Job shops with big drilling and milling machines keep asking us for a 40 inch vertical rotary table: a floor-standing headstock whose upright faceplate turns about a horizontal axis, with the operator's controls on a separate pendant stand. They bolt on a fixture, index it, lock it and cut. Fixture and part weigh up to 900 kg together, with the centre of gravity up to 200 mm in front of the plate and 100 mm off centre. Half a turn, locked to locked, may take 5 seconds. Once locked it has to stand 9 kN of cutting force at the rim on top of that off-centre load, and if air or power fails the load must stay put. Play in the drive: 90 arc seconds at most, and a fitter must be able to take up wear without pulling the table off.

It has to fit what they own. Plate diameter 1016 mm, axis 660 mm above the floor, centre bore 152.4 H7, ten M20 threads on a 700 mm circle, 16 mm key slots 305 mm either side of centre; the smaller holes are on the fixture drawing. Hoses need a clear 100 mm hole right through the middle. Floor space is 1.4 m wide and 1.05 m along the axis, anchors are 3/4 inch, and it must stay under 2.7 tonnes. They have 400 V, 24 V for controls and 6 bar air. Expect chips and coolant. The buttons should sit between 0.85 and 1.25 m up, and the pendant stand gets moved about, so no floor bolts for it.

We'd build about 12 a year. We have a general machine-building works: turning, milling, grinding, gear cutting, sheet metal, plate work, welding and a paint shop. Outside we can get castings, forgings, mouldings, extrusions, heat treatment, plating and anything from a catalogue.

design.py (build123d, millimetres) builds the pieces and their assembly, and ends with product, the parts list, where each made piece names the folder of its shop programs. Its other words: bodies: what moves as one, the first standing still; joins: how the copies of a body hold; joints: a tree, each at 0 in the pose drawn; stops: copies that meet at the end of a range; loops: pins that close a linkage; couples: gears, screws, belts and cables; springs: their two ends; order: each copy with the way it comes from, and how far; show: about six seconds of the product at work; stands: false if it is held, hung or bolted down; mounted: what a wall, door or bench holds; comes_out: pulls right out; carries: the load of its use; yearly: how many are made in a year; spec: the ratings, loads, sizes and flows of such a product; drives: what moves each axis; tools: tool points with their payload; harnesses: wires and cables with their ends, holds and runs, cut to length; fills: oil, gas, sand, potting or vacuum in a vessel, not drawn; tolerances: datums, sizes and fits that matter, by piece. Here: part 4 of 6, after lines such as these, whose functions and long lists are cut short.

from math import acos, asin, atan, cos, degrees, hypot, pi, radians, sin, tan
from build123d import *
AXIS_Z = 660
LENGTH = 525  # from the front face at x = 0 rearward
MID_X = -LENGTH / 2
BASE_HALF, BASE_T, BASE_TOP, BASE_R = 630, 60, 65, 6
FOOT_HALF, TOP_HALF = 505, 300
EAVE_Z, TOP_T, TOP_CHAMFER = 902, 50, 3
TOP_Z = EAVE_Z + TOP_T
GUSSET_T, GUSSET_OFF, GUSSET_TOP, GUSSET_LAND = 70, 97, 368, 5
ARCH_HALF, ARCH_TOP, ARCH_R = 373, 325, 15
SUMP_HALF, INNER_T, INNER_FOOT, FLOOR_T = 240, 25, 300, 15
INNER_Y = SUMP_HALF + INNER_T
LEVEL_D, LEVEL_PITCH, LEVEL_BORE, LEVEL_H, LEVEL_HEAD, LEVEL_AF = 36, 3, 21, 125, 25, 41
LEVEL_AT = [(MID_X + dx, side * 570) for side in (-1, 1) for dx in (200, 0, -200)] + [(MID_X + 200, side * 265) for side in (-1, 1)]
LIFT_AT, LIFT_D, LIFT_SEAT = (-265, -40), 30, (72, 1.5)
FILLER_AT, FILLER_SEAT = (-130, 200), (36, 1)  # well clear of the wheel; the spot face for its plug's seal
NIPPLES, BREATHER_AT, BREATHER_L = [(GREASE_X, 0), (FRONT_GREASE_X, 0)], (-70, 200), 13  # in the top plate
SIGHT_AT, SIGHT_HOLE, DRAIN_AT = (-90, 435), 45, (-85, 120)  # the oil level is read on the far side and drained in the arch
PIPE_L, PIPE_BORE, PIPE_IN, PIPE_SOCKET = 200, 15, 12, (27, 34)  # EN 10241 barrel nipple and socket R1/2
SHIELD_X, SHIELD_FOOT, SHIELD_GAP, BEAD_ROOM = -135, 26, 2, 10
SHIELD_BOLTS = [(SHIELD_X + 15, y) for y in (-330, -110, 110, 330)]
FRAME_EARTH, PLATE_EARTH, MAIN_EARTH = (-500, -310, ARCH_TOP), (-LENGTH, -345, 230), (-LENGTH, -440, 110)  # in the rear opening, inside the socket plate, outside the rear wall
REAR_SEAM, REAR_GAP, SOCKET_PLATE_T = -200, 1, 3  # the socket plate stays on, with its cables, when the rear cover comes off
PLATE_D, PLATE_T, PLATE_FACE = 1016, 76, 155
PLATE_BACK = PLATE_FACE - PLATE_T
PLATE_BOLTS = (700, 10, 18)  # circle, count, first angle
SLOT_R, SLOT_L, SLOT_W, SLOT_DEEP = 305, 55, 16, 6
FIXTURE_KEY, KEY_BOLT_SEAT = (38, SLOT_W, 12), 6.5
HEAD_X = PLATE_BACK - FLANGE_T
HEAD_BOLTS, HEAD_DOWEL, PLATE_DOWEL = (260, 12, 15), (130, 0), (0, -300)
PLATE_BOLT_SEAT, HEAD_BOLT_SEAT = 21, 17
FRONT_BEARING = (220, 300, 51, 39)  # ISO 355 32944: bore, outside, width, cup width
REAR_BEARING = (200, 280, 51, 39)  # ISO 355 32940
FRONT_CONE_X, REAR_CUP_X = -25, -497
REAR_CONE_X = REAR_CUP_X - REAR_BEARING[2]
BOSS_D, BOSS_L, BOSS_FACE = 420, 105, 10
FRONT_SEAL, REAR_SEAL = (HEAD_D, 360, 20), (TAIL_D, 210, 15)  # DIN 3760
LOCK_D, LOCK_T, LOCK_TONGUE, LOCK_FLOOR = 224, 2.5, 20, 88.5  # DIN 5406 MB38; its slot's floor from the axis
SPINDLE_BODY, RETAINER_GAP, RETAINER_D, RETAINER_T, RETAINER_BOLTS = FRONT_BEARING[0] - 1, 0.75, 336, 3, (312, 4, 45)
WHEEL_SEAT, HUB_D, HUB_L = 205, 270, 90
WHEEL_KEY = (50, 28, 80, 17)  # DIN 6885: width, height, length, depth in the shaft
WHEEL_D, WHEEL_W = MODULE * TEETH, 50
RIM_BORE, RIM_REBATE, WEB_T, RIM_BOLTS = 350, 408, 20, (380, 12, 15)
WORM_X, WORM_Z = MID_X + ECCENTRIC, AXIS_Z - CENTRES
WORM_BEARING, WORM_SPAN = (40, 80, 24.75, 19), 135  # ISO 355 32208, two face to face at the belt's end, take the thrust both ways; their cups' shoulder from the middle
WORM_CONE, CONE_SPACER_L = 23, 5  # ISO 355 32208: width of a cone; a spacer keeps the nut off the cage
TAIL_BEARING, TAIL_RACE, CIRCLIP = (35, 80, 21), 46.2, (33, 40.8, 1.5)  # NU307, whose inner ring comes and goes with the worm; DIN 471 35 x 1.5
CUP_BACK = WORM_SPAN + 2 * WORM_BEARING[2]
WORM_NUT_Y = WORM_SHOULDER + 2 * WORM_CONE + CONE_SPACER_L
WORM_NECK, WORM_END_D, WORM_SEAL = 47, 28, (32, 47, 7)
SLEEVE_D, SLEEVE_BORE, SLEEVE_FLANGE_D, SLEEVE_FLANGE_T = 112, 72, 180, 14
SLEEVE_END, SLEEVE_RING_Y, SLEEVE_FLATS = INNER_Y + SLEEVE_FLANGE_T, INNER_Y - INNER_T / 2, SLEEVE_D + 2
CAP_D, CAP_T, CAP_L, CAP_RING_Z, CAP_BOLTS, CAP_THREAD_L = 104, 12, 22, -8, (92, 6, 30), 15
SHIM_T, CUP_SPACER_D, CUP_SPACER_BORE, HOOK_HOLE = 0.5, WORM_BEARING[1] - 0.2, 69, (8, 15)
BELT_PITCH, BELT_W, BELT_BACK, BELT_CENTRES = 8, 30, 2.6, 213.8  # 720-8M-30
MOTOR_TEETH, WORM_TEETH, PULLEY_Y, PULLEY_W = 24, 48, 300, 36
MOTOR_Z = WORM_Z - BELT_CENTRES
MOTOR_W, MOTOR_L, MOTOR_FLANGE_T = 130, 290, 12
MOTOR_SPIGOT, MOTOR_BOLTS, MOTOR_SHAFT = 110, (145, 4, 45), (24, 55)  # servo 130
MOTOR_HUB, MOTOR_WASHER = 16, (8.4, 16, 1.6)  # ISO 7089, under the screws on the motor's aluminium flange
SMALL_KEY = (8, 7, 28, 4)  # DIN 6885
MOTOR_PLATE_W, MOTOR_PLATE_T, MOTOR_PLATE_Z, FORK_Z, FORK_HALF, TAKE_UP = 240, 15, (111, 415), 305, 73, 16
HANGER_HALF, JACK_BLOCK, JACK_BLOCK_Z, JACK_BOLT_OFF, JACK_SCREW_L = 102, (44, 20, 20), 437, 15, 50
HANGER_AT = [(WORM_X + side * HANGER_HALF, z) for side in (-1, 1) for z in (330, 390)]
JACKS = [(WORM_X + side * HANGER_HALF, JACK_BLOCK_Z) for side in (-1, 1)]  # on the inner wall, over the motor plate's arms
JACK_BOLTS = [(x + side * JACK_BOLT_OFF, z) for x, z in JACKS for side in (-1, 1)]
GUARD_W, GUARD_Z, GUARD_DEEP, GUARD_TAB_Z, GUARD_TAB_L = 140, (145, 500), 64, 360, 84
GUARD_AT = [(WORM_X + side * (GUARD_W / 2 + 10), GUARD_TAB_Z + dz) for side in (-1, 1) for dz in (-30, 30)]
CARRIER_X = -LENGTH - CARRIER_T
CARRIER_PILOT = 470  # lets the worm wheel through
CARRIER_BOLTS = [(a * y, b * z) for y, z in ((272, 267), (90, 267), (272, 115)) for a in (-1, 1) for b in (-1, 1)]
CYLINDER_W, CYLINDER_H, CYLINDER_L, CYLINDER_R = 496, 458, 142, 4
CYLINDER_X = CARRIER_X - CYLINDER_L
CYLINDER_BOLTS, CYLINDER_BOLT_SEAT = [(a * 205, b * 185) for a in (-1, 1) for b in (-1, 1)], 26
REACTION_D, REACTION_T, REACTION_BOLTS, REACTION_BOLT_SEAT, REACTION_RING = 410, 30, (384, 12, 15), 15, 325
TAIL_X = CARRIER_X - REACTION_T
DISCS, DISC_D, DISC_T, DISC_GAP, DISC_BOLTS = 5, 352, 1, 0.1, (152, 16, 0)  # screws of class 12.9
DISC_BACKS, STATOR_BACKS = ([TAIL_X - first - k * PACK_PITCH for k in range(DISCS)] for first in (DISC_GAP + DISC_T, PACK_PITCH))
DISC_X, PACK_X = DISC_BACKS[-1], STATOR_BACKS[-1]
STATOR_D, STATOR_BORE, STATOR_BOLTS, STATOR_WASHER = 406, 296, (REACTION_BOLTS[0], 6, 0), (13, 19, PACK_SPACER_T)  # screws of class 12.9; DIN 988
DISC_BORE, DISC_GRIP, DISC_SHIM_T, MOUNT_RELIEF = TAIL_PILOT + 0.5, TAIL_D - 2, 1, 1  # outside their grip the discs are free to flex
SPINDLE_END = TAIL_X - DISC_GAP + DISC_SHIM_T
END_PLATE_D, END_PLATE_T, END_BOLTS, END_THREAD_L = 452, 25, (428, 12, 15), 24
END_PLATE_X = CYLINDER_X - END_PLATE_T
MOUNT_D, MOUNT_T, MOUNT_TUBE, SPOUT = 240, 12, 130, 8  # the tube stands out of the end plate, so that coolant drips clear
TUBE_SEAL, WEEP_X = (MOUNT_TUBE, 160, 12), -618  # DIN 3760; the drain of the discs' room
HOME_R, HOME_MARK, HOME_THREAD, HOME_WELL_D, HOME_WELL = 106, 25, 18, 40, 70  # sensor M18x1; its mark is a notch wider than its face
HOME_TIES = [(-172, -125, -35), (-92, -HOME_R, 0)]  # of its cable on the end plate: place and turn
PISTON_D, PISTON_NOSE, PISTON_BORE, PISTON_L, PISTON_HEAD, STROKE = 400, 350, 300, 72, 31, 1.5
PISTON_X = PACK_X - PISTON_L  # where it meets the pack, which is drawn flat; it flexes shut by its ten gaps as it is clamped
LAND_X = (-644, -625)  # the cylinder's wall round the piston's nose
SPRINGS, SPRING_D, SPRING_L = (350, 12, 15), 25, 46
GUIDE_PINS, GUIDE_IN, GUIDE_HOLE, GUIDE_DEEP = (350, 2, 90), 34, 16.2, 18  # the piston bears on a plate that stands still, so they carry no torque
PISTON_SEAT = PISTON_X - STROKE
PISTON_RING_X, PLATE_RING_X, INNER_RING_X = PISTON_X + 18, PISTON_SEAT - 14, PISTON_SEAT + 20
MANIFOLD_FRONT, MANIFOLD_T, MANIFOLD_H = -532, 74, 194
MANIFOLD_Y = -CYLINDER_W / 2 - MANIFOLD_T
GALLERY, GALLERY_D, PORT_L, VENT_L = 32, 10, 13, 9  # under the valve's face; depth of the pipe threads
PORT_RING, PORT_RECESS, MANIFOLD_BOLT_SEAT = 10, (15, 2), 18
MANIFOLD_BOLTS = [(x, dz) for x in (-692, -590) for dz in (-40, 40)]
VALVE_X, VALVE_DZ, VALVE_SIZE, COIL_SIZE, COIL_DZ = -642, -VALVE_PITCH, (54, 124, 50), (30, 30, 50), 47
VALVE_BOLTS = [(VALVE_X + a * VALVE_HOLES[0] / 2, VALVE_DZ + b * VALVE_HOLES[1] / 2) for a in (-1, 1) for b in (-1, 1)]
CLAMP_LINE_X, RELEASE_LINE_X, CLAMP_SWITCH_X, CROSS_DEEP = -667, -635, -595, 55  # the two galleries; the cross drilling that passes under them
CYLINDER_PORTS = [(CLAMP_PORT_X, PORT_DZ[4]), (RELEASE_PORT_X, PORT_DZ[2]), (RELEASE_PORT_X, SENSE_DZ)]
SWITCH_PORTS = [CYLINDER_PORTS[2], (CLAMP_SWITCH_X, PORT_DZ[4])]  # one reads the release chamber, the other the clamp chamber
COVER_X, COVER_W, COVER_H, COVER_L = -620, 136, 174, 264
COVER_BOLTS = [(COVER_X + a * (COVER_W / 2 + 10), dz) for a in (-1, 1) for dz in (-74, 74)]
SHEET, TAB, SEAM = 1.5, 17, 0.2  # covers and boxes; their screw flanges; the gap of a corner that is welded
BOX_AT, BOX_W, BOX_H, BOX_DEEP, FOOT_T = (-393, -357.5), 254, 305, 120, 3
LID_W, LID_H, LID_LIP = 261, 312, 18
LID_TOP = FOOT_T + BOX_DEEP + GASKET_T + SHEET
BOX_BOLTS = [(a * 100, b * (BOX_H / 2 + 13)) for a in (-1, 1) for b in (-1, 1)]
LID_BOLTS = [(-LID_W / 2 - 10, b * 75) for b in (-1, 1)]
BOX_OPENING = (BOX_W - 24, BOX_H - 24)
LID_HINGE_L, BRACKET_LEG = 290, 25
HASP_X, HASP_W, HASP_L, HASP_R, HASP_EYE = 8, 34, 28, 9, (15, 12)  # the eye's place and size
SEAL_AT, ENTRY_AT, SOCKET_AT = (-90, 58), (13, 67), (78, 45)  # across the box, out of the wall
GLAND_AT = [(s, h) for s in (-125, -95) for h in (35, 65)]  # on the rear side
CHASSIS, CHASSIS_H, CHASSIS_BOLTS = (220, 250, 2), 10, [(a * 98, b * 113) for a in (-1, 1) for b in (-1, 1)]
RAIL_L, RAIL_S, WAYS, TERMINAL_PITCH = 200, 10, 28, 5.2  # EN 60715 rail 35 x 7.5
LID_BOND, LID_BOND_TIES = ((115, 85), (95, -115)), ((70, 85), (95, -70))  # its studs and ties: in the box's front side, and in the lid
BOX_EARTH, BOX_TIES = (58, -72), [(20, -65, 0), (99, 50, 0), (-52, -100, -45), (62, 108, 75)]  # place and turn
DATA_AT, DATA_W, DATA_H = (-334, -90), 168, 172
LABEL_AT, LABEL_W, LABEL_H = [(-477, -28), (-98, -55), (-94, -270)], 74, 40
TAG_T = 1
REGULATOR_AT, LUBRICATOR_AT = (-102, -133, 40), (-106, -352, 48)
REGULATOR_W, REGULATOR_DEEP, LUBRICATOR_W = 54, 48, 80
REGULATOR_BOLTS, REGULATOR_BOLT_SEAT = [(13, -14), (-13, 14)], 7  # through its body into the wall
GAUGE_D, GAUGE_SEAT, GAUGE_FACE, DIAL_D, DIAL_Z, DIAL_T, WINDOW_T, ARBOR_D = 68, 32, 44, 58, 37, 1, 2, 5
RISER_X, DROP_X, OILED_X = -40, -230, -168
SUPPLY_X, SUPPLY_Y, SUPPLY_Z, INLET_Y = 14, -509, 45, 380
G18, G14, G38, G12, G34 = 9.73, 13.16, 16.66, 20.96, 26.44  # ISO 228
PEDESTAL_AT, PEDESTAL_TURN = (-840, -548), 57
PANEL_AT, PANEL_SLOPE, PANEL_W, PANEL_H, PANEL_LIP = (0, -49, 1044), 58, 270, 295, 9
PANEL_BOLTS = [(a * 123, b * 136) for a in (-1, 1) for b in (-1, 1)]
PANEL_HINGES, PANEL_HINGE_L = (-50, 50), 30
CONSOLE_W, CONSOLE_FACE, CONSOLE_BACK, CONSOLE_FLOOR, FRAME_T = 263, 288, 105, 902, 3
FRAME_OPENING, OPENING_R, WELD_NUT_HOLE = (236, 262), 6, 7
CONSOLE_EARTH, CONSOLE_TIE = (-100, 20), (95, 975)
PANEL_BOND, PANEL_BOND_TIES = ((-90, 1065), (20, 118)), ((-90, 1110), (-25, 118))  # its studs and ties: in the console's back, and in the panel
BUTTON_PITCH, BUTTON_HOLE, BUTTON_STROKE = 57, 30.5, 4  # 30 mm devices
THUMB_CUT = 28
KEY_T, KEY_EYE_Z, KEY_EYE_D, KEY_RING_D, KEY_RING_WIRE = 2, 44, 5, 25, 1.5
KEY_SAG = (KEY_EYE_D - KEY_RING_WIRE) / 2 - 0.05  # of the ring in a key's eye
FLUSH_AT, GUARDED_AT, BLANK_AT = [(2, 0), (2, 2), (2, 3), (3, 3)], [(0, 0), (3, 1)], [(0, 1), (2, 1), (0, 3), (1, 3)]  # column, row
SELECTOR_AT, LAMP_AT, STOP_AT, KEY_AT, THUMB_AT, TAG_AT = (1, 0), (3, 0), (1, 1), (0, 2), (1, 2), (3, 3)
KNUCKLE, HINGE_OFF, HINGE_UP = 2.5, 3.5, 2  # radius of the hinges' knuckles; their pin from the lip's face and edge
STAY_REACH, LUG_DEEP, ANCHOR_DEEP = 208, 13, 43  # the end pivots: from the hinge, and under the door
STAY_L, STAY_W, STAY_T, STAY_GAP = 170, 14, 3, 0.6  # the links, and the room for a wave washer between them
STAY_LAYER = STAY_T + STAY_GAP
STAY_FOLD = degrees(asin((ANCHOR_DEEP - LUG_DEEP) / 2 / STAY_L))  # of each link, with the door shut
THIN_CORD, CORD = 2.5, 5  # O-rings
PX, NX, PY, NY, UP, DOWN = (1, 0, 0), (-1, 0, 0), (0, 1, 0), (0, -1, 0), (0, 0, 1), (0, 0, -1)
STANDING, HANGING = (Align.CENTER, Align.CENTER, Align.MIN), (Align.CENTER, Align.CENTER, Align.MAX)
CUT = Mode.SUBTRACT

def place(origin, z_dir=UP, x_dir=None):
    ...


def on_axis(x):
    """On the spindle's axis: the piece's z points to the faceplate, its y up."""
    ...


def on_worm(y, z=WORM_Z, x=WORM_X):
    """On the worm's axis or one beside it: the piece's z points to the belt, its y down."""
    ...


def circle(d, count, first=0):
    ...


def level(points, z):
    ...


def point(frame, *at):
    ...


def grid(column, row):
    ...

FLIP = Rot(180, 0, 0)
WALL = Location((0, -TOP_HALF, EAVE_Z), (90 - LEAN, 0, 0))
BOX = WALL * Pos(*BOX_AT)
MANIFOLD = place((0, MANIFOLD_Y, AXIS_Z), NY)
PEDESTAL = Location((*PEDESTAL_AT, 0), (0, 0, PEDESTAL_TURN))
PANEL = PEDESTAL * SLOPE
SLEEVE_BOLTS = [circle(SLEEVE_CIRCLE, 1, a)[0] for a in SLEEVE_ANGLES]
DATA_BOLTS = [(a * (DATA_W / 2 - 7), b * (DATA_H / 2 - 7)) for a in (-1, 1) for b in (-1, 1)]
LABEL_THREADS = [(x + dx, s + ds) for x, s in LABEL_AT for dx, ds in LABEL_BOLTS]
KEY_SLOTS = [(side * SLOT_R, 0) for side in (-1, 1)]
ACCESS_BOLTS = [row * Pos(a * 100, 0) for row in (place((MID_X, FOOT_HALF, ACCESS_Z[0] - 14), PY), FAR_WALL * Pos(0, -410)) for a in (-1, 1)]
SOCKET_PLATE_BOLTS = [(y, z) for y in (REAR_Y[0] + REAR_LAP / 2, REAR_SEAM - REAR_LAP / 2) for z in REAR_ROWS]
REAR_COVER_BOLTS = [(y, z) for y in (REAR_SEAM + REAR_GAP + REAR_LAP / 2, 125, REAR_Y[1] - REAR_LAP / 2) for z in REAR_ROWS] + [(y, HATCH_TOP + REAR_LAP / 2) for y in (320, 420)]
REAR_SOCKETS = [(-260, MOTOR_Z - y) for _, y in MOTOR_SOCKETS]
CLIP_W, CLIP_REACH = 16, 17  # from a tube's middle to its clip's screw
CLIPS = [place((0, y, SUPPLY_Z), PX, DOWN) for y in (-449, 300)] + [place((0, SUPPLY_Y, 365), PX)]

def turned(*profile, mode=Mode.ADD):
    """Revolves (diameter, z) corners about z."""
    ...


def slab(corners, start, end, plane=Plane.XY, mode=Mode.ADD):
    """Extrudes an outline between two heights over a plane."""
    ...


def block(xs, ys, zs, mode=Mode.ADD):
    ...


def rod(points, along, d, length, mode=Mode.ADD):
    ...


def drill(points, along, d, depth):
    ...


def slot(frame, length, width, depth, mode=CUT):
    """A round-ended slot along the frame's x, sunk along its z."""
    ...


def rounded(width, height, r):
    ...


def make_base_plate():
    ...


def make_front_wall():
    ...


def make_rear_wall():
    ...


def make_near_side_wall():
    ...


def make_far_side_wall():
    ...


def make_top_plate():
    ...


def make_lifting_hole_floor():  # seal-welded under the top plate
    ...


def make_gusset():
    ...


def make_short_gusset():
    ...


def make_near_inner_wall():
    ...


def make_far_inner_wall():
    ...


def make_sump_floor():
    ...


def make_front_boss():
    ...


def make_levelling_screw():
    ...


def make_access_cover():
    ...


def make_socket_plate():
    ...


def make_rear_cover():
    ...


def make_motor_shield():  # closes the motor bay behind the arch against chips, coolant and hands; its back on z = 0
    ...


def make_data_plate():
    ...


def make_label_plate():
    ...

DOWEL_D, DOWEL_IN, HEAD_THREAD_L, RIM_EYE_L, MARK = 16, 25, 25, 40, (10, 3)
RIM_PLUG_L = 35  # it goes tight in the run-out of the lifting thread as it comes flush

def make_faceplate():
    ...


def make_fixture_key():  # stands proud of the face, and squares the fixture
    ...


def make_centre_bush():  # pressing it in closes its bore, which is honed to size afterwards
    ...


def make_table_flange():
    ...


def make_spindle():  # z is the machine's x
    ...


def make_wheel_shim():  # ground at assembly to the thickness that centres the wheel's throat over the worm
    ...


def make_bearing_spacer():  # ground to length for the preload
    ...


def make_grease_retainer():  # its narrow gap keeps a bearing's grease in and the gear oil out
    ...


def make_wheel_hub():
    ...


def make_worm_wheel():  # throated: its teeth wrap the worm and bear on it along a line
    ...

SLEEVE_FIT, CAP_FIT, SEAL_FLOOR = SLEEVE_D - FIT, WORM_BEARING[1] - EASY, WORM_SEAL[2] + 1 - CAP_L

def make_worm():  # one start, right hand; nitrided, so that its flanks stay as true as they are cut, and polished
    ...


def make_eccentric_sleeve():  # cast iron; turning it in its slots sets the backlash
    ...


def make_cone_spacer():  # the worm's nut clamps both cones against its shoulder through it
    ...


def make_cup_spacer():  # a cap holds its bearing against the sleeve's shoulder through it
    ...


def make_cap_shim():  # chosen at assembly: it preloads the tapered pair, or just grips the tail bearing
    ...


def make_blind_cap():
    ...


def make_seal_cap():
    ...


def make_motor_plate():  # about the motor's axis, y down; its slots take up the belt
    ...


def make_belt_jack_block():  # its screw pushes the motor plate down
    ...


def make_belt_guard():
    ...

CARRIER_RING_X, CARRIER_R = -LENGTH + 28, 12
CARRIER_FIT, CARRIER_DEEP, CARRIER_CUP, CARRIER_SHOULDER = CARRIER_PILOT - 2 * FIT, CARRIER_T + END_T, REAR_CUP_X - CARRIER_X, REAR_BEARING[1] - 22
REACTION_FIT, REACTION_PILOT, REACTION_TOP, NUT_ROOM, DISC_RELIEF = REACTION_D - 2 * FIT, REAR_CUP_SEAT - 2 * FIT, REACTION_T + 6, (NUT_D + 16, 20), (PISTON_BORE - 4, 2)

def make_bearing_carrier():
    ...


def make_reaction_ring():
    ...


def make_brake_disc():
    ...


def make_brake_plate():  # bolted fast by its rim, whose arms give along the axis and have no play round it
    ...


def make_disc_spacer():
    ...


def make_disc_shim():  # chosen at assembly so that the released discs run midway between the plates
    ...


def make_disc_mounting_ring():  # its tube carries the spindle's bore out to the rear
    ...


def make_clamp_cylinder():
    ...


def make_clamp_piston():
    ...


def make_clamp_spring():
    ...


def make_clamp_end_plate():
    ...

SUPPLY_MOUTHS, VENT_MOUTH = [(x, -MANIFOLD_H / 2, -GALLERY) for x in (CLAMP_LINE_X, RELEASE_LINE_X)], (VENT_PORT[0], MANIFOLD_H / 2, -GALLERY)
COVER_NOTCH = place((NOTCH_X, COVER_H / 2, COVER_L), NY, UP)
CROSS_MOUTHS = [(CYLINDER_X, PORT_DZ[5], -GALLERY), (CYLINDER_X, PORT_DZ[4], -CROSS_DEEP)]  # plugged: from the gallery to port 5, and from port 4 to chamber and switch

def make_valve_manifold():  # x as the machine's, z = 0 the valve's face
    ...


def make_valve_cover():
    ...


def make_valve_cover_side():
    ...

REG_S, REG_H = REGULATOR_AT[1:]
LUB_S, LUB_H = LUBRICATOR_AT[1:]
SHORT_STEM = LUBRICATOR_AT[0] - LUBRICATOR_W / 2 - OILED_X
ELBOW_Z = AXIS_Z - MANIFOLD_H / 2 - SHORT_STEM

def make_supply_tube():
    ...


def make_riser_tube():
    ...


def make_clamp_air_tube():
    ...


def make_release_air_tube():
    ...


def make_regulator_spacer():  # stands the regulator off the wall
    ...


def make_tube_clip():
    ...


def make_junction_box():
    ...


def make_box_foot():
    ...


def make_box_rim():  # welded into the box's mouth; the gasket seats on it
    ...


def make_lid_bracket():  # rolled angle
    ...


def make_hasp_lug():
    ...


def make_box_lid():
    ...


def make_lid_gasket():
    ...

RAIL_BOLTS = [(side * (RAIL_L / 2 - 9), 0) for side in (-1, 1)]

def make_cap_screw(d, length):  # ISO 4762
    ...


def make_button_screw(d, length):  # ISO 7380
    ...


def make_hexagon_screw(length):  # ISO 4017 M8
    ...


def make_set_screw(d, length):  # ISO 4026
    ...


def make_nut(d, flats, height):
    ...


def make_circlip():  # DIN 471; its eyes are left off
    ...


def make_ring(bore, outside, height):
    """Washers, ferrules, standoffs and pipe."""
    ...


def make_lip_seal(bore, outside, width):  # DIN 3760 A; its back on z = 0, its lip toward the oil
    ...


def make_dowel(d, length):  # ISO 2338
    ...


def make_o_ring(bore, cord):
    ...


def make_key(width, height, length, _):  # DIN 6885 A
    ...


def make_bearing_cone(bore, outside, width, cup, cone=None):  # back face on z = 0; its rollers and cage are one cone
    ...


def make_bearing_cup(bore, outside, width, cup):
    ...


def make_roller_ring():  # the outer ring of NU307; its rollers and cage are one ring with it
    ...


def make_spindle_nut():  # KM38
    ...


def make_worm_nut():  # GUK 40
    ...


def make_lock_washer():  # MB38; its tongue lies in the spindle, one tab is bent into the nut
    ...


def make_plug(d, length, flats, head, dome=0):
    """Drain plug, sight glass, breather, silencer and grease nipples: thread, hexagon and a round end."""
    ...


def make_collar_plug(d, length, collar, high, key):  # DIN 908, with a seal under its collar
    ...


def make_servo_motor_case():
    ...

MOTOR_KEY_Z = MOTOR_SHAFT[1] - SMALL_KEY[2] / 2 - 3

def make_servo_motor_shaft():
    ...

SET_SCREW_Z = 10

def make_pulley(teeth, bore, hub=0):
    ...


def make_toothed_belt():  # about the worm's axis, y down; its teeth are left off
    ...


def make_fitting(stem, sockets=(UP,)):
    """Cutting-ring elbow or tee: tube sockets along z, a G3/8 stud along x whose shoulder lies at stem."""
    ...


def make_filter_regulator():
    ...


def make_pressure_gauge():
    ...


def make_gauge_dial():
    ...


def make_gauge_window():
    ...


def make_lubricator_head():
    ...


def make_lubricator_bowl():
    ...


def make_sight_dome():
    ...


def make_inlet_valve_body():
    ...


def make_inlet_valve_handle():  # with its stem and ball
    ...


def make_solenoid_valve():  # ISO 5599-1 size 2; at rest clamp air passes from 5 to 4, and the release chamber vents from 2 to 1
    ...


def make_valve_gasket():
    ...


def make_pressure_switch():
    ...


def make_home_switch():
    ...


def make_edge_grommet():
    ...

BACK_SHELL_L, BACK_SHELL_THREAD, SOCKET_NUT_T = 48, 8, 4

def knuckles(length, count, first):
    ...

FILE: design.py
def make_hinge_fixed(length, count, leaf):
    """Pin along y; leaf: the section of the leaf that is welded to the body."""
    with BuildPart() as piece:
        slab(leaf, -length / 2, length / 2, Plane.XZ)
        for start, end in knuckles(length, count, 0):
            rod([(0, start, 0)], PY, 2 * KNUCKLE, end - start)
            block((-1, 0.5), (start, end), (-4, 0))
        drill([(0, -length / 2, 0)], PY, KNUCKLE - 0.04, length)
    return piece.part


def make_hinge_pin(length):
    with BuildPart() as piece:
        rod([(0, -length / 2, 0)], PY, KNUCKLE, length)
    return piece.part


def make_hinge_moving(length, count):
    with BuildPart() as piece:
        block((-HINGE_OFF, -KNUCKLE - 0.1), (-length / 2, length / 2), (-HINGE_UP, 4))
        for start, end in knuckles(length, count, 1):
            rod([(0, start, 0)], PY, 2 * KNUCKLE, end - start)
            block((-HINGE_OFF, 0), (start, end), (-1, 1))
        drill([(0, -length / 2, 0)], PY, KNUCKLE + 0.1, length)
    return piece.part


BOX_LEAF = [(0.5, -3.5), (0.5, -7), (-5.5, -7), (-5.5, -18), (-7, -18), (-7, -5.5), (-1, -5.5), (-1, -3.5)]
ROOF_LEAF = [(0.5, -3.5), *((-7 + run * cos(radians(PANEL_SLOPE)) + up * sin(radians(PANEL_SLOPE)), up * cos(radians(PANEL_SLOPE)) - run * sin(radians(PANEL_SLOPE))) for run, up in ((12, 1.2), (22, 1.2), (22, 0), (11, 0))), (-1, -3.5)]
BARREL, BARREL_H, BLOCK_DEEP = 30, 13, 50


def make_button_body():
    """30 mm device with its contact block; the panel's face is z = 0."""
    with BuildPart() as piece:
        turned((0, -8), (38, -8), (38, -SHEET), (BARREL, -SHEET), (BARREL, BARREL_H), (24, BARREL_H), (24, 8), (26.4, 8), (26.4, 6 - BUTTON_STROKE), (0, 6 - BUTTON_STROKE))
        block((-17, 17), (-19, 19), (-BLOCK_DEEP, -8))
    return piece.part


def plunger(top):
    turned((0, 6), (26.2, 6), (26.2, 8), (23.8, 8), (23.8, top - 1), (22, top), (0, top))


def make_button_cap(top):
    with BuildPart() as piece:
        plunger(top)
    return piece.part


def make_tall_cap():
    """The stop button's head and the lamp's lens."""
    with BuildPart() as piece:
        plunger(20)
        rod([(0, 0, 19)], UP, 29.5, 14)
        fillet(piece.edges().sort_by(Axis.Z)[-1], 5)
    return piece.part


def make_selector_knob():
    with BuildPart() as piece:
        plunger(17)
        slot(Location((0, 0, 17), (0, 0, -45)), 27, 7, 13, Mode.ADD)
    return piece.part


def cut_key(*blade):
    slab([*blade, (4, 28), (11, 32, 4), (11, 50, 8), (-11, 50, 8), (-11, 32, 4), (-4, 28)], -KEY_T / 2, KEY_T / 2, Plane.YZ)
    drill([(-KEY_T / 2, 0, KEY_EYE_Z)], PX, KEY_EYE_D, KEY_T)


def make_switch_key():
    with BuildPart() as piece:
        plunger(22)
        cut_key((-4, 22), (4, 22))
    return piece.part


def make_spare_key():
    with BuildPart() as piece:
        cut_key((-4, 21), (-2, 19), (-4, 16), (-1.5, 13), (-3.5, 10), (-2, 8), (-3.5, 6), (0, 3), (4, 7))
    return piece.part


def make_bezel(height):
    with BuildPart() as piece:
        turned((BARREL, 0), (36, 0), (36, 5), (34, 6), (34, height - 1), (32, height), (BARREL, height))
    return piece.part


def make_hole_blank():
    with BuildPart() as piece:
        turned((0, -8), (BARREL, -8), (BARREL, 0), (43, 0), (42, 1.5), (38, 2.5), (0, 2.5))
    return piece.part


def make_thumbwheel_switch():
    with BuildPart() as piece:
        Box(THUMB_CUT, THUMB_CUT, BLOCK_DEEP, align=HANGING)
        slab(rounded(41, 39, 4), 0, 3)
        block((-11, 11), (-13, 13), (1, 3), CUT)
        rod([(-3, 0, -6)], PX, 24, 6)
        for side in (-1, 1):  # spring fingers, whose barbs catch under the panel
            edge = THUMB_CUT / 2
            block((side * (edge - 3), side * edge), (-5, 5), (-20, 0), CUT)
            slab([(side * x, z) for x, z in ((edge - 1, -20), (edge, -20), (edge, -6), (edge + 0.6, -SHEET), (edge - 1, -SHEET))], -4, 4, Plane.XZ)
    return piece.part


def make_tie_mount():
    with BuildPart() as piece:
        Box(19, 19, 1.5, align=STANDING)
        Box(8, 10, 5, align=STANDING)
        block((-4, 4), (-2.5, 2.5), (1.5, 3.5), CUT)
    return piece.part


def make_din_rail():  # EN 60715, 35 x 7.5
    with BuildPart() as piece:
        slab([(-13.5, 0), (13.5, 0), (13.5, 6.5), (17.5, 6.5), (17.5, 7.5), (12.5, 7.5), (12.5, 1), (-12.5, 1), (-12.5, 7.5), (-17.5, 7.5), (-17.5, 6.5), (-13.5, 6.5)], -RAIL_L / 2, RAIL_L / 2, Plane.YZ)
        drill(level(RAIL_BOLTS, 0), UP, 6.2, 1)
    return piece.part


TERMINAL_W, TERMINAL_H = 48, 24  # across the strip; height of the wire entries


def terminal_x(number):
    return (number - (WAYS + 1) / 2) * TERMINAL_PITCH


def make_terminal_strip():
    half, length = TERMINAL_W / 2, WAYS * TERMINAL_PITCH + 6
    with BuildPart() as piece:
        slab([(-half, 4), (-17.5, 4), (-17.5, 7.5), (17.5, 7.5), (17.5, 4), (half, 4), (half, 32), (15, 46), (-15, 46), (-half, 32)], -length / 2, length / 2, Plane.YZ)
        drill([(terminal_x(k + 1), y, 46) for k in range(WAYS) for y in (-10, 10)], DOWN, 3.6, 6)
    return piece.part


# ================================================================ assembly
def ahead(x, points):
    """Screws along the spindle that point to the faceplate, their heads bearing at x."""
    return [on_axis(x) * Pos(*p) * FLIP for p in points]


def on_panel(at, z=0):
    return PANEL * Pos(*grid(*at), z)


def on_console_back(x, z):
    return PEDESTAL * place((x, CONSOLE_BACK - SHEET, z), NY)


def keyed(frame, d, key):
    return frame * place((0, d / 2 - key[3], 0), PY, UP)


UNDER_SHEET = Pos(0, 0, -SHEET) * FLIP
RETAINERS = [on_axis(BOSS_FACE - BOSS_L) * FLIP, on_axis(CARRIER_X + CARRIER_DEEP)]
CAPS = [on_worm(-SLEEVE_END - SHIM_T) * FLIP, on_worm(SLEEVE_END + SHIM_T)]
WORM_SEATS = [on_worm(WORM_SPAN + WORM_BEARING[2]) * turn for turn in (FLIP, Location())]
CUP_BACKS = [on_worm(-CUP_BACK) * FLIP, on_worm(CUP_BACK)]
KEY_TOPS = [on_axis(PLATE_FACE - SLOT_DEEP + FIXTURE_KEY[2]) * Pos(*at) for at in KEY_SLOTS]
MOTOR = on_worm(INNER_Y, MOTOR_Z)
MOTOR_SEATS = [MOTOR * Pos(*at, -MOTOR_FLANGE_T) * FLIP for at in circle(*MOTOR_BOLTS)]
JACK_AXES = [(x, INNER_Y + JACK_BLOCK[2] / 2) for x, _ in JACKS]
VALVE = MANIFOLD * Pos(VALVE_X, VALVE_DZ)
COVER = MANIFOLD * Pos(COVER_X, 0, COVER_L) * FLIP
INLET = place((SUPPLY_X, INLET_Y, SUPPLY_Z), PY)
LID_HINGE = BOX * Pos(LID_W / 2 + HINGE_OFF, 0, LID_TOP - LID_LIP + HINGE_UP)
PANEL_HINGE = [PANEL * Location((u, PANEL_H / 2 + HINGE_OFF, HINGE_UP - PANEL_LIP), (0, 0, 90)) for u in PANEL_HINGES]
LID_SCREWS = [BOX * Pos(*at, LID_TOP - LID_LIP + SHEET) for at in LID_BOLTS]
PANEL_SCREWS = [PANEL * Pos(*at) for at in PANEL_BOLTS]
GLANDS = [BOX * place((-BOX_W / 2, s, h), NX) for s, h in GLAND_AT]
SOCKETS = [place((-LENGTH - SOCKET_PLATE_T, y, z), NX) for y, z in REAR_SOCKETS] + [BOX * place((SOCKET_AT[0], -BOX_H / 2, SOCKET_AT[1]), NY)]
BACK_SHELLS, MOTOR_CABLE_D = [at * Pos(0, 0, -SOCKET_PLATE_T - SOCKET_NUT_T) * FLIP for at in SOCKETS[:2]], (11, 7.5)
CHASSIS_TOP = FOOT_T + CHASSIS_H + CHASSIS[2]
RAIL = BOX * Pos(0, RAIL_S, CHASSIS_TOP)

TIE_MOUNTS = [*(BOX * Location((x, s, CHASSIS_TOP), (0, 0, turn)) for x, s, turn in BOX_TIES), on_console_back(*CONSOLE_TIE),
              place((-690, -CYLINDER_W / 2, 480), NY, UP), BOX * place((BOX_W / 2 - SHEET, *LID_BOND_TIES[0]), NX, UP), BOX * Pos(*LID_BOND_TIES[1], LID_TOP) * UNDER_SHEET,
              on_console_back(*PANEL_BOND_TIES[0]), PANEL * Location((*PANEL_BOND_TIES[1], 0), (0, 0, 90)) * UNDER_SHEET,
              *(place((END_PLATE_X, y, AXIS_Z + z), NX, UP) * Rot(0, 0, turn) for y, z, turn in HOME_TIES)]
EARTHS = [BOX * Pos(*BOX_EARTH, CHASSIS_TOP), PEDESTAL * Pos(*CONSOLE_EARTH, CONSOLE_FLOOR + SHEET), PANEL * Pos(*PANEL_BOND[1]) * UNDER_SHEET,
          BOX * place((BOX_W / 2 - SHEET, *LID_BOND[0]), NX), BOX * Pos(*LID_BOND[1], LID_TOP) * UNDER_SHEET, place(FRAME_EARTH, DOWN), on_console_back(*PANEL_BOND[0]), place(PLATE_EARTH, PX)]
BLANKS = [on_panel(at) for at in BLANK_AT] + [BOX * place((SEAL_AT[0], BOX_H / 2, SEAL_AT[1]), PY)]
STAYS = [BOX * place((LID_W / 2 + HINGE_OFF - STAY_REACH, BOX_OPENING[1] / 2, LID_TOP - SHEET), NY), PANEL * place((-FRAME_OPENING[0] / 2, PANEL_H / 2 + HINGE_OFF - STAY_REACH, -SHEET), PX)]
ANCHORS, LUGS = [stay * Pos(0, -ANCHOR_DEEP) for stay in STAYS], [stay * Pos(0, -LUG_DEEP, STAY_LAYER) for stay in STAYS]
LINKS, LOCK_LINKS = ([at * Location((0, 0, STAY_LAYER), (0, 0, side * STAY_FOLD)) for at in ends] for ends, side in ((ANCHORS, 1), (LUGS, -1)))
KNEES = [link * Pos(STAY_L, 0) for link in LINKS]
PIVOTS = ANCHORS + KNEES + LUGS
KEY_RING = Location(point(on_panel(KEY_AT), 0, 0, KEY_EYE_Z), (0, 0, PEDESTAL_TURN)) * Pos(0, 0, -KEY_SAG - KEY_RING_D / 2)
GAUGE = WALL * Pos(REGULATOR_AT) * Pos(0, 0, GAUGE_SEAT)
SIGHT_PIPE = on_worm(INNER_Y - PIPE_IN, SIGHT_AT[1], SIGHT_AT[0])

if __name__ == "__main__":
    m10, m6_button, m5_button, m3_button = make_cap_screw(10, 30), make_button_screw(6, 12), make_button_screw(5, 10), make_button_screw(3, 6)
    washer, dowel, small_key, nipple = make_ring(10.5, 20, 2), make_dowel(DOWEL_D, 2 * DOWEL_IN), make_key(*SMALL_KEY), make_plug(6, 5, 8, 4, 8)
    button_body = make_button_body()

    def copies(piece, places):
        return [where * piece for where in places]

    assembly = Compound(children=[
        Location((0, 0, BASE_TOP)) * make_base_plate(),  # Base plate-1
        place((0, 0, 0), PX) * make_front_wall(),  # Front wall-1
        place((-LENGTH, 0, 0), PX) * make_rear_wall(),  # Rear wall-1
        Location() * make_near_side_wall(),  # Near side wall-1
        Location() * make_far_side_wall(),  # Far side wall-1
        Location((0, 0, TOP_Z)) * make_top_plate(),  # Top plate-1
        Location((*LIFT_AT, EAVE_Z)) * make_lifting_hole_floor(),  # Lifting hole floor-1
        *copies(make_gusset(), [place((MID_X + dx, -FOOT_HALF, BASE_TOP), NX, NY) for dx in (GUSSET_OFF, -GUSSET_OFF)]),  # Gusset
        *copies(make_short_gusset(), [place((MID_X + dx, FOOT_HALF, BASE_TOP), PX) for dx in (GUSSET_OFF, -GUSSET_OFF)]),  # Short gusset
        on_worm(-SUMP_HALF, x=MID_X) * make_near_inner_wall(),  # Near inner wall-1
        on_worm(INNER_Y, x=MID_X) * make_far_inner_wall(),  # Far inner wall-1
        Location((MID_X, 0, ARCH_TOP)) * make_sump_floor(),  # Sump floor-1
        on_axis(BOSS_FACE) * make_front_boss(),  # Front boss-1
        *copies(make_levelling_screw(), [Pos(*at) for at in LEVEL_AT]),  # Levelling screw
        *copies(make_nut(LEVEL_D, 55, 18), [Pos(*at, BASE_TOP) for at in LEVEL_AT]),  # Levelling nut
        Location((*FILLER_AT, TOP_Z - FILLER_SEAT[1])) * make_collar_plug(G34, 16, 32, 4, 12),  # Filler plug-1
        Location((*DRAIN_AT, ARCH_TOP)) * FLIP * make_plug(G12, 12, 27, 10),  # Drain plug-1
        SIGHT_PIPE * make_ring(PIPE_BORE, G12, PIPE_L),  # Oil level pipe-1
        SIGHT_PIPE * Pos(0, 0, PIPE_L - PIPE_IN) * make_ring(G12, *PIPE_SOCKET),  # Oil level socket-1
        SIGHT_PIPE * Pos(0, 0, PIPE_L - PIPE_IN + PIPE_SOCKET[1]) * make_plug(G12, 10, 27, 8, 2),  # Oil sight glass-1
        Location((*BREATHER_AT, TOP_Z)) * make_plug(G38, 10, 22, 8, 10),  # Breather-1
        *copies(nipple, [Pos(*at, TOP_Z) for at in NIPPLES]),  # Grease nipple
        Location() * make_access_cover(),  # Access cover-1
        *copies(m6_button, [at * Pos(0, 0, SHEET) for at in ACCESS_BOLTS]),  # Access cover screw
        place((-LENGTH, 0, 0), PX) * make_rear_cover(),  # Rear cover-1
        *copies(m6_button, [place((-LENGTH - SHEET, *at), NX) for at in REAR_COVER_BOLTS]),  # Rear cover screw
        place((-LENGTH, 0, 0), PX) * make_socket_plate(),  # Socket plate-1
        *copies(m6_button, [place((-LENGTH - SOCKET_PLATE_T, *at), NX) for at in SOCKET_PLATE_BOLTS]),  # Socket plate screw
        place((SHIELD_X, 0, BASE_TOP), PX) * make_motor_shield(),  # Motor shield-1
        *copies(m6_button, [Pos(*at, BASE_TOP + SHEET) for at in SHIELD_BOLTS]),  # Shield screw
        WALL * Pos(*DATA_AT) * make_data_plate(),  # Data plate-1
        *copies(m3_button, [WALL * Pos(*DATA_AT) * Pos(*at, TAG_T) for at in DATA_BOLTS]),  # Data plate screw
        *copies(make_label_plate(), [WALL * Pos(*at) for at in LABEL_AT]),  # Label plate
        *copies(m3_button, [WALL * Pos(*at, TAG_T) for at in LABEL_THREADS]),  # Label screw

        on_axis(PLATE_BACK) * make_faceplate(),  # Faceplate-1
        on_axis(PLATE_FACE) * make_centre_bush(),  # Centre bush-1
        *copies(make_fixture_key(), KEY_TOPS),  # Fixture key
        *copies(make_cap_screw(6, 16), [at * Pos(0, 0, -KEY_BOLT_SEAT) for at in KEY_TOPS]),  # Fixture key screw
        Location((PLATE_FACE - PLATE_T / 2, 0, AXIS_Z + PLATE_D / 2)) * make_set_screw(24, RIM_PLUG_L),  # Rim plug-1
        on_axis(HEAD_X) * make_table_flange(),  # Table flange-1
        *copies(make_cap_screw(20, 70), ahead(HEAD_X + PLATE_BOLT_SEAT, circle(*PLATE_BOLTS))),  # Faceplate screw
        *copies(make_cap_screw(16, 60), [on_axis(PLATE_BACK - HEAD_BOLT_SEAT) * Pos(*at) for at in circle(*HEAD_BOLTS)]),  # Flange screw
        *copies(dowel, [on_axis(HEAD_X - DOWEL_IN) * Pos(*HEAD_DOWEL), on_axis(PLATE_BACK - DOWEL_IN) * Pos(*PLATE_DOWEL)]),  # Dowel
        on_axis(0) * make_spindle(),  # Spindle-1
        on_axis(BOSS_FACE) * FLIP * make_lip_seal(*FRONT_SEAL),  # Front lip seal-1
        on_axis(FRONT_CONE_X) * FLIP * make_bearing_cone(*FRONT_BEARING),  # Front bearing inner ring-1
        on_axis(FRONT_CONE_X) * FLIP * make_bearing_cup(*FRONT_BEARING),  # Front bearing outer ring-1
        on_axis(REAR_CONE_X) * make_bearing_cone(*REAR_BEARING),  # Rear bearing inner ring-1
        on_axis(REAR_CONE_X) * make_bearing_cup(*REAR_BEARING),  # Rear bearing outer ring-1
        *copies(make_grease_retainer(), RETAINERS),  # Grease retainer
        *copies(m6_button, [ring * Pos(*at, RETAINER_T) for ring in RETAINERS for at in circle(*RETAINER_BOLTS)]),  # Retainer screw
        on_axis(WORM_X + HUB_L / 2) * make_wheel_shim(),  # Wheel shim-1
        keyed(on_axis(WORM_X), WHEEL_SEAT, WHEEL_KEY) * make_key(*WHEEL_KEY),  # Wheel key-1
        on_axis(WORM_X) * make_wheel_hub(),  # Wheel hub-1
        on_axis(WORM_X) * make_worm_wheel(),  # Worm wheel-1
        *copies(make_cap_screw(12, 45), ahead(WORM_X - WHEEL_W / 2, circle(*RIM_BOLTS))),  # Wheel screw
        on_axis(REAR_CUP_X) * make_bearing_spacer(),  # Bearing spacer-1
        on_axis(REAR_CONE_X - LOCK_T) * FLIP * make_lock_washer(),  # Lock washer-1
        on_axis(REAR_CONE_X - LOCK_T) * FLIP * make_spindle_nut(),  # Spindle nut-1

        on_worm(0, x=MID_X) * make_eccentric_sleeve(),  # Eccentric sleeve-1
        *copies(make_o_ring(SLEEVE_D - 4, THIN_CORD), [on_worm(side * SLEEVE_RING_Y, x=MID_X) for side in (-1, 1)]),  # Sleeve O-ring
        *copies(washer, [on_worm(SLEEVE_END, x=MID_X) * Pos(*at) for at in SLEEVE_BOLTS]),  # Sleeve washer
        *copies(m10, [on_worm(SLEEVE_END + 2, x=MID_X) * Pos(*at) for at in SLEEVE_BOLTS]),  # Sleeve screw
        on_worm(0) * make_worm(),  # Worm-1
        *copies(make_bearing_cone(*WORM_BEARING, WORM_CONE), WORM_SEATS),  # Worm bearing inner ring
        *copies(make_bearing_cup(*WORM_BEARING), WORM_SEATS),  # Worm bearing outer ring
        on_worm(WORM_NUT_Y - CONE_SPACER_L) * make_cone_spacer(),  # Cone spacer-1
        on_worm(WORM_NUT_Y) * make_worm_nut(),  # Worm nut-1
        on_worm(-CUP_BACK) * make_ring(TAIL_BEARING[0], TAIL_RACE, TAIL_BEARING[2]),  # Tail bearing inner ring-1
        on_worm(-CUP_BACK) * make_roller_ring(),  # Tail bearing outer ring-1
        CUP_BACKS[0] * make_circlip(),  # Worm circlip-1
        *copies(make_cup_spacer(), CUP_BACKS),  # Cup spacer
        *copies(make_cap_shim(), [cap * Pos(0, 0, -SHIM_T) for cap in CAPS]),  # Cap shim
        CAPS[0] * make_blind_cap(),  # Blind cap-1
        CAPS[1] * make_seal_cap(),  # Seal cap-1
        *copies(make_o_ring(WORM_BEARING[1] - 4, THIN_CORD), [cap * Pos(0, 0, CAP_RING_Z) for cap in CAPS]),  # Cap O-ring
        *copies(make_cap_screw(6, 25), [cap * Pos(*at, CAP_T) for cap in CAPS for at in circle(*CAP_BOLTS)]),  # Worm cap screw
        CAPS[1] * Pos(0, 0, SEAL_FLOOR) * FLIP * make_lip_seal(*WORM_SEAL),  # Worm lip seal-1
        MOTOR * make_motor_plate(),  # Motor plate-1
        *copies(washer, [on_worm(INNER_Y + MOTOR_PLATE_T, z, x) for x, z in HANGER_AT]),  # Motor plate washer
        *copies(m10, [on_worm(INNER_Y + MOTOR_PLATE_T + 2, z, x) for x, z in HANGER_AT]),  # Motor plate screw
        *copies(make_belt_jack_block(), [on_worm(INNER_Y + JACK_BLOCK[2], z, x) for x, z in JACKS]),  # Belt jack block
        *copies(make_cap_screw(6, 30), [on_worm(INNER_Y + JACK_BLOCK[2], z, x) for x, z in JACK_BOLTS]),  # Jack block screw
        *copies(make_hexagon_screw(JACK_SCREW_L), [Pos(*at, MOTOR_PLATE_Z[1] + JACK_SCREW_L) for at in JACK_AXES]),  # Belt jack screw
        *copies(make_nut(8, 13, 6.8), [Pos(*at, JACK_BLOCK_Z + JACK_BLOCK[1] / 2) for at in JACK_AXES]),  # Belt jack nut
        MOTOR * make_servo_motor_case(),  # Servo motor case-1
        MOTOR * make_servo_motor_shaft(),  # Servo motor shaft-1
        *copies(make_ring(*MOTOR_WASHER), MOTOR_SEATS),  # Motor washer
        *copies(make_cap_screw(8, 25), [at * Pos(0, 0, MOTOR_WASHER[2]) for at in MOTOR_SEATS]),  # Motor screw
        *copies(small_key, [keyed(MOTOR * Pos(0, 0, MOTOR_KEY_Z), MOTOR_SHAFT[0], SMALL_KEY), keyed(on_worm(PULLEY_Y + PULLEY_W / 2), WORM_END_D, SMALL_KEY)]),  # Pulley key
        on_worm(PULLEY_Y, MOTOR_Z) * make_pulley(MOTOR_TEETH, MOTOR_SHAFT[0], MOTOR_HUB),  # Motor pulley-1
        on_worm(PULLEY_Y) * make_pulley(WORM_TEETH, WORM_END_D),  # Worm pulley-1
        *copies(make_set_screw(6, 10), [keyed(on_worm(PULLEY_Y + SET_SCREW_Z, z), d, SMALL_KEY) * Pos(0, 0, SMALL_KEY[1] + 10) for z, d in ((MOTOR_Z, MOTOR_SHAFT[0]), (WORM_Z, WORM_END_D))]),  # Pulley set screw
        on_worm(PULLEY_Y + (PULLEY_W - BELT_W) / 2) * make_toothed_belt(),  # Toothed belt-1
        on_worm(INNER_Y + MOTOR_PLATE_T + GUARD_DEEP, sum(GUARD_Z) / 2) * FLIP * make_belt_guard(),  # Belt guard-1
        *copies(m5_button, [on_worm(INNER_Y + MOTOR_PLATE_T + SHEET, z, x) for x, z in GUARD_AT]),  # Guard screw

        on_axis(CARRIER_X) * make_bearing_carrier(),  # Bearing carrier-1
        on_axis(CARRIER_RING_X) * make_o_ring(CARRIER_PILOT - 8, CORD),  # Carrier O-ring-1
        *copies(make_cap_screw(16, 70), ahead(CARRIER_X, CARRIER_BOLTS)),  # Carrier screw
        on_axis(TAIL_X) * make_reaction_ring(),  # Reaction ring-1
        on_axis(TAIL_X + DISC_RELIEF[1]) * make_lip_seal(*REAR_SEAL),  # Rear lip seal-1
        on_axis(CARRIER_X - 0.3 * CORD) * make_o_ring(REACTION_RING, CORD),  # Reaction O-ring-1
        *copies(m10, ahead(TAIL_X + REACTION_BOLT_SEAT, circle(*REACTION_BOLTS))),  # Reaction ring screw
        on_axis(SPINDLE_END - DISC_SHIM_T) * make_disc_shim(),  # Disc shim-1
        *copies(make_brake_disc(), map(on_axis, DISC_BACKS)),  # Brake disc
        *copies(make_disc_spacer(), [on_axis(x + DISC_T) for x in DISC_BACKS[1:]]),  # Disc spacer
        *copies(make_brake_plate(), map(on_axis, STATOR_BACKS)),  # Brake plate
        *copies(make_ring(*STATOR_WASHER), [on_axis(x + DISC_T) * Pos(*at) for x in STATOR_BACKS for at in circle(*STATOR_BOLTS)]),  # Brake plate washer
        *copies(make_cap_screw(12, 35), ahead(PACK_X, circle(*STATOR_BOLTS))),  # Brake plate screw
        on_axis(DISC_X) * make_disc_mounting_ring(),  # Disc mounting ring-1
        *copies(make_cap_screw(12, 40), ahead(DISC_X - MOUNT_T, circle(*DISC_BOLTS))),  # Disc screw
        on_axis(CYLINDER_X) * make_clamp_cylinder(),  # Clamp cylinder-1
        *copies(make_cap_screw(16, 140), ahead(CYLINDER_X + CYLINDER_BOLT_SEAT, CYLINDER_BOLTS)),  # Cylinder screw
        on_axis(sum(LAND_X) / 2) * make_o_ring(PISTON_NOSE - 2, CORD),  # Nose O-ring-1
        on_axis(PISTON_X) * make_clamp_piston(),  # Clamp piston-1
        *copies(make_o_ring(PISTON_D - 8, CORD), [on_axis(PISTON_RING_X), on_axis(PLATE_RING_X)]),  # Bore O-ring
        on_axis(INNER_RING_X) * make_o_ring(PISTON_BORE - 8, CORD),  # Inner O-ring-1
        *copies(make_clamp_spring(), [on_axis(PISTON_X - SPRING_L) * Pos(*at) for at in circle(*SPRINGS)]),  # Clamp spring
        *copies(dowel, [on_axis(PISTON_SEAT - GUIDE_IN) * Pos(*at) for at in circle(*GUIDE_PINS)]),  # Guide pin
        on_axis(END_PLATE_X) * make_clamp_end_plate(),  # Clamp end plate-1
        on_axis(END_PLATE_X + TUBE_SEAL[2]) * FLIP * make_lip_seal(*TUBE_SEAL),  # Tube lip seal-1
        *copies(make_cap_screw(10, 45), ahead(END_PLATE_X, circle(*END_BOLTS))),  # End plate screw
        ahead(DISC_X - MOUNT_T - 2, [(0, -HOME_R)])[0] * make_home_switch(),  # Home switch-1
        ahead(END_PLATE_X + HOME_WELL, [(0, -HOME_R)])[0] * make_nut(HOME_THREAD, 24, 4),  # Home switch nut-1

        MANIFOLD * make_valve_manifold(),  # Valve manifold-1
        *copies(make_o_ring(PORT_RING, THIN_CORD), [MANIFOLD * Pos(at) for at in level(CYLINDER_PORTS, 0.3 * THIN_CORD - MANIFOLD_T)]),  # Port O-ring
        *copies(make_collar_plug(G18, 7, 14, 3, 5), [MANIFOLD * place(at, NX) for at in CROSS_MOUTHS]),  # Manifold plug
        *copies(make_cap_screw(8, 70), [MANIFOLD * Pos(*at, -MANIFOLD_BOLT_SEAT) for at in MANIFOLD_BOLTS]),  # Manifold screw
        VALVE * make_solenoid_valve(),  # Solenoid valve-1
        VALVE * make_valve_gasket(),  # Valve gasket-1
        *copies(make_cap_screw(6, 60), [MANIFOLD * Pos(*at, VALVE_SIZE[2]) for at in VALVE_BOLTS]),  # Valve screw
        *copies(make_pressure_switch(), [MANIFOLD * Pos(*at) for at in SWITCH_PORTS]),  # Pressure switch
        MANIFOLD * place(VENT_MOUTH, PY) * make_plug(G18, 7, 13, 4, 8),  # Silencer-1
        COVER * make_valve_cover(),  # Valve cover-1
        COVER * make_valve_cover_side(),  # Valve cover side-1
        COVER * COVER_NOTCH * make_edge_grommet(),  # Edge grommet-1
        *copies(m5_button, [MANIFOLD * Pos(*at, SHEET) for at in COVER_BOLTS]),  # Valve cover screw
        WALL * Pos(REGULATOR_AT) * make_filter_regulator(),  # Filter regulator-1
        WALL * Pos(*REGULATOR_AT[:2]) * make_regulator_spacer(),  # Regulator spacer-1
        *copies(make_cap_screw(6, 65), [WALL * Pos(REGULATOR_AT) * Pos(*at, REGULATOR_DEEP / 2 - REGULATOR_BOLT_SEAT) for at in REGULATOR_BOLTS]),  # Regulator screw
        GAUGE * make_pressure_gauge(),  # Pressure gauge-1
        GAUGE * Pos(0, 0, DIAL_Z + DIAL_T) * make_gauge_dial(),  # Gauge dial-1
        GAUGE * Pos(0, 0, GAUGE_FACE - 1) * make_gauge_window(),  # Gauge window-1
        WALL * Pos(LUBRICATOR_AT) * make_lubricator_head(),  # Lubricator head-1
        WALL * Pos(LUBRICATOR_AT) * place((0, -36, 0), NY) * make_lubricator_bowl(),  # Lubricator bowl-1
        WALL * Pos(LUBRICATOR_AT) * place((0, 22, 0), PY) * make_sight_dome(),  # Lubricator dome-1
        WALL * place((RISER_X, LUB_S, LUB_H), NY, NX) * make_fitting(RISER_X - LUBRICATOR_AT[0] - LUBRICATOR_W / 2, (UP, DOWN)),  # Branch tee-1
        WALL * place((RISER_X, REG_S, REG_H), NY, NX) * make_fitting(RISER_X - REGULATOR_AT[0] - REGULATOR_W / 2),  # Elbow-1
        WALL * place((DROP_X, REG_S, REG_H), NY) * make_fitting(REGULATOR_AT[0] - REGULATOR_W / 2 - DROP_X),  # Long elbow-1
        *copies(make_fitting(SHORT_STEM), [WALL * place((OILED_X, LUB_S, LUB_H), NY)] + [place((x, MANIFOLD_Y + GALLERY, ELBOW_Z), NY, UP) for x in (CLAMP_LINE_X, RELEASE_LINE_X)]),  # Short elbow
        Location() * make_supply_tube(),  # Supply tube-1
        Location() * make_riser_tube(),  # Riser tube-1
        Location() * make_clamp_air_tube(),  # Clamp air tube-1
        Location() * make_release_air_tube(),  # Release air tube-1
        *copies(make_tube_clip(), CLIPS),  # Tube clip
        *copies(m5_button, [clip * Pos(CLIP_REACH, 0, SHEET) for clip in CLIPS]),  # Clip screw
        INLET * make_inlet_valve_body(),  # Inlet valve body-1
        INLET * make_inlet_valve_handle(),  # Inlet valve handle-1

        BOX * Pos(0, 0, FOOT_T) * make_junction_box(),  # Junction box-1
        BOX * Pos(0, 0, FOOT_T + BOX_DEEP) * make_box_rim(),  # Box rim-1

        *copies(make_box_foot(), [BOX * Rot(0, 0, turn) * Pos(0, BOX_H / 2) for turn in (0, 180)]),  # Box foot
        *copies(m6_button, [BOX * Pos(*at, FOOT_T) for at in BOX_BOLTS]),  # Box screw
        BOX * place((-BOX_W / 2, 0, LID_TOP - LID_LIP), DOWN, NX) * make_lid_bracket(),  # Lid bracket-1
        BOX * Pos(0, 0, LID_TOP) * FLIP * make_box_lid(),  # Box lid-1
        BOX * Pos(0, 0, LID_TOP - SHEET) * make_lid_gasket(),  # Lid gasket-1
        *copies(make_hasp_lug(), [BOX * Pos(HASP_X, -BOX_H / 2, LID_TOP - LID_LIP - 5), BOX * Pos(HASP_X, -LID_H / 2, LID_TOP - LID_LIP + 4)]),  # Hasp lug
        LID_HINGE * make_hinge_fixed(LID_HINGE_L, 11, BOX_LEAF),  # Lid hinge fixed leaf-1
        LID_HINGE * make_hinge_moving(LID_HINGE_L, 11),  # Lid hinge moving leaf-1
        LID_HINGE * make_hinge_pin(LID_HINGE_L),  # Lid hinge pin-1
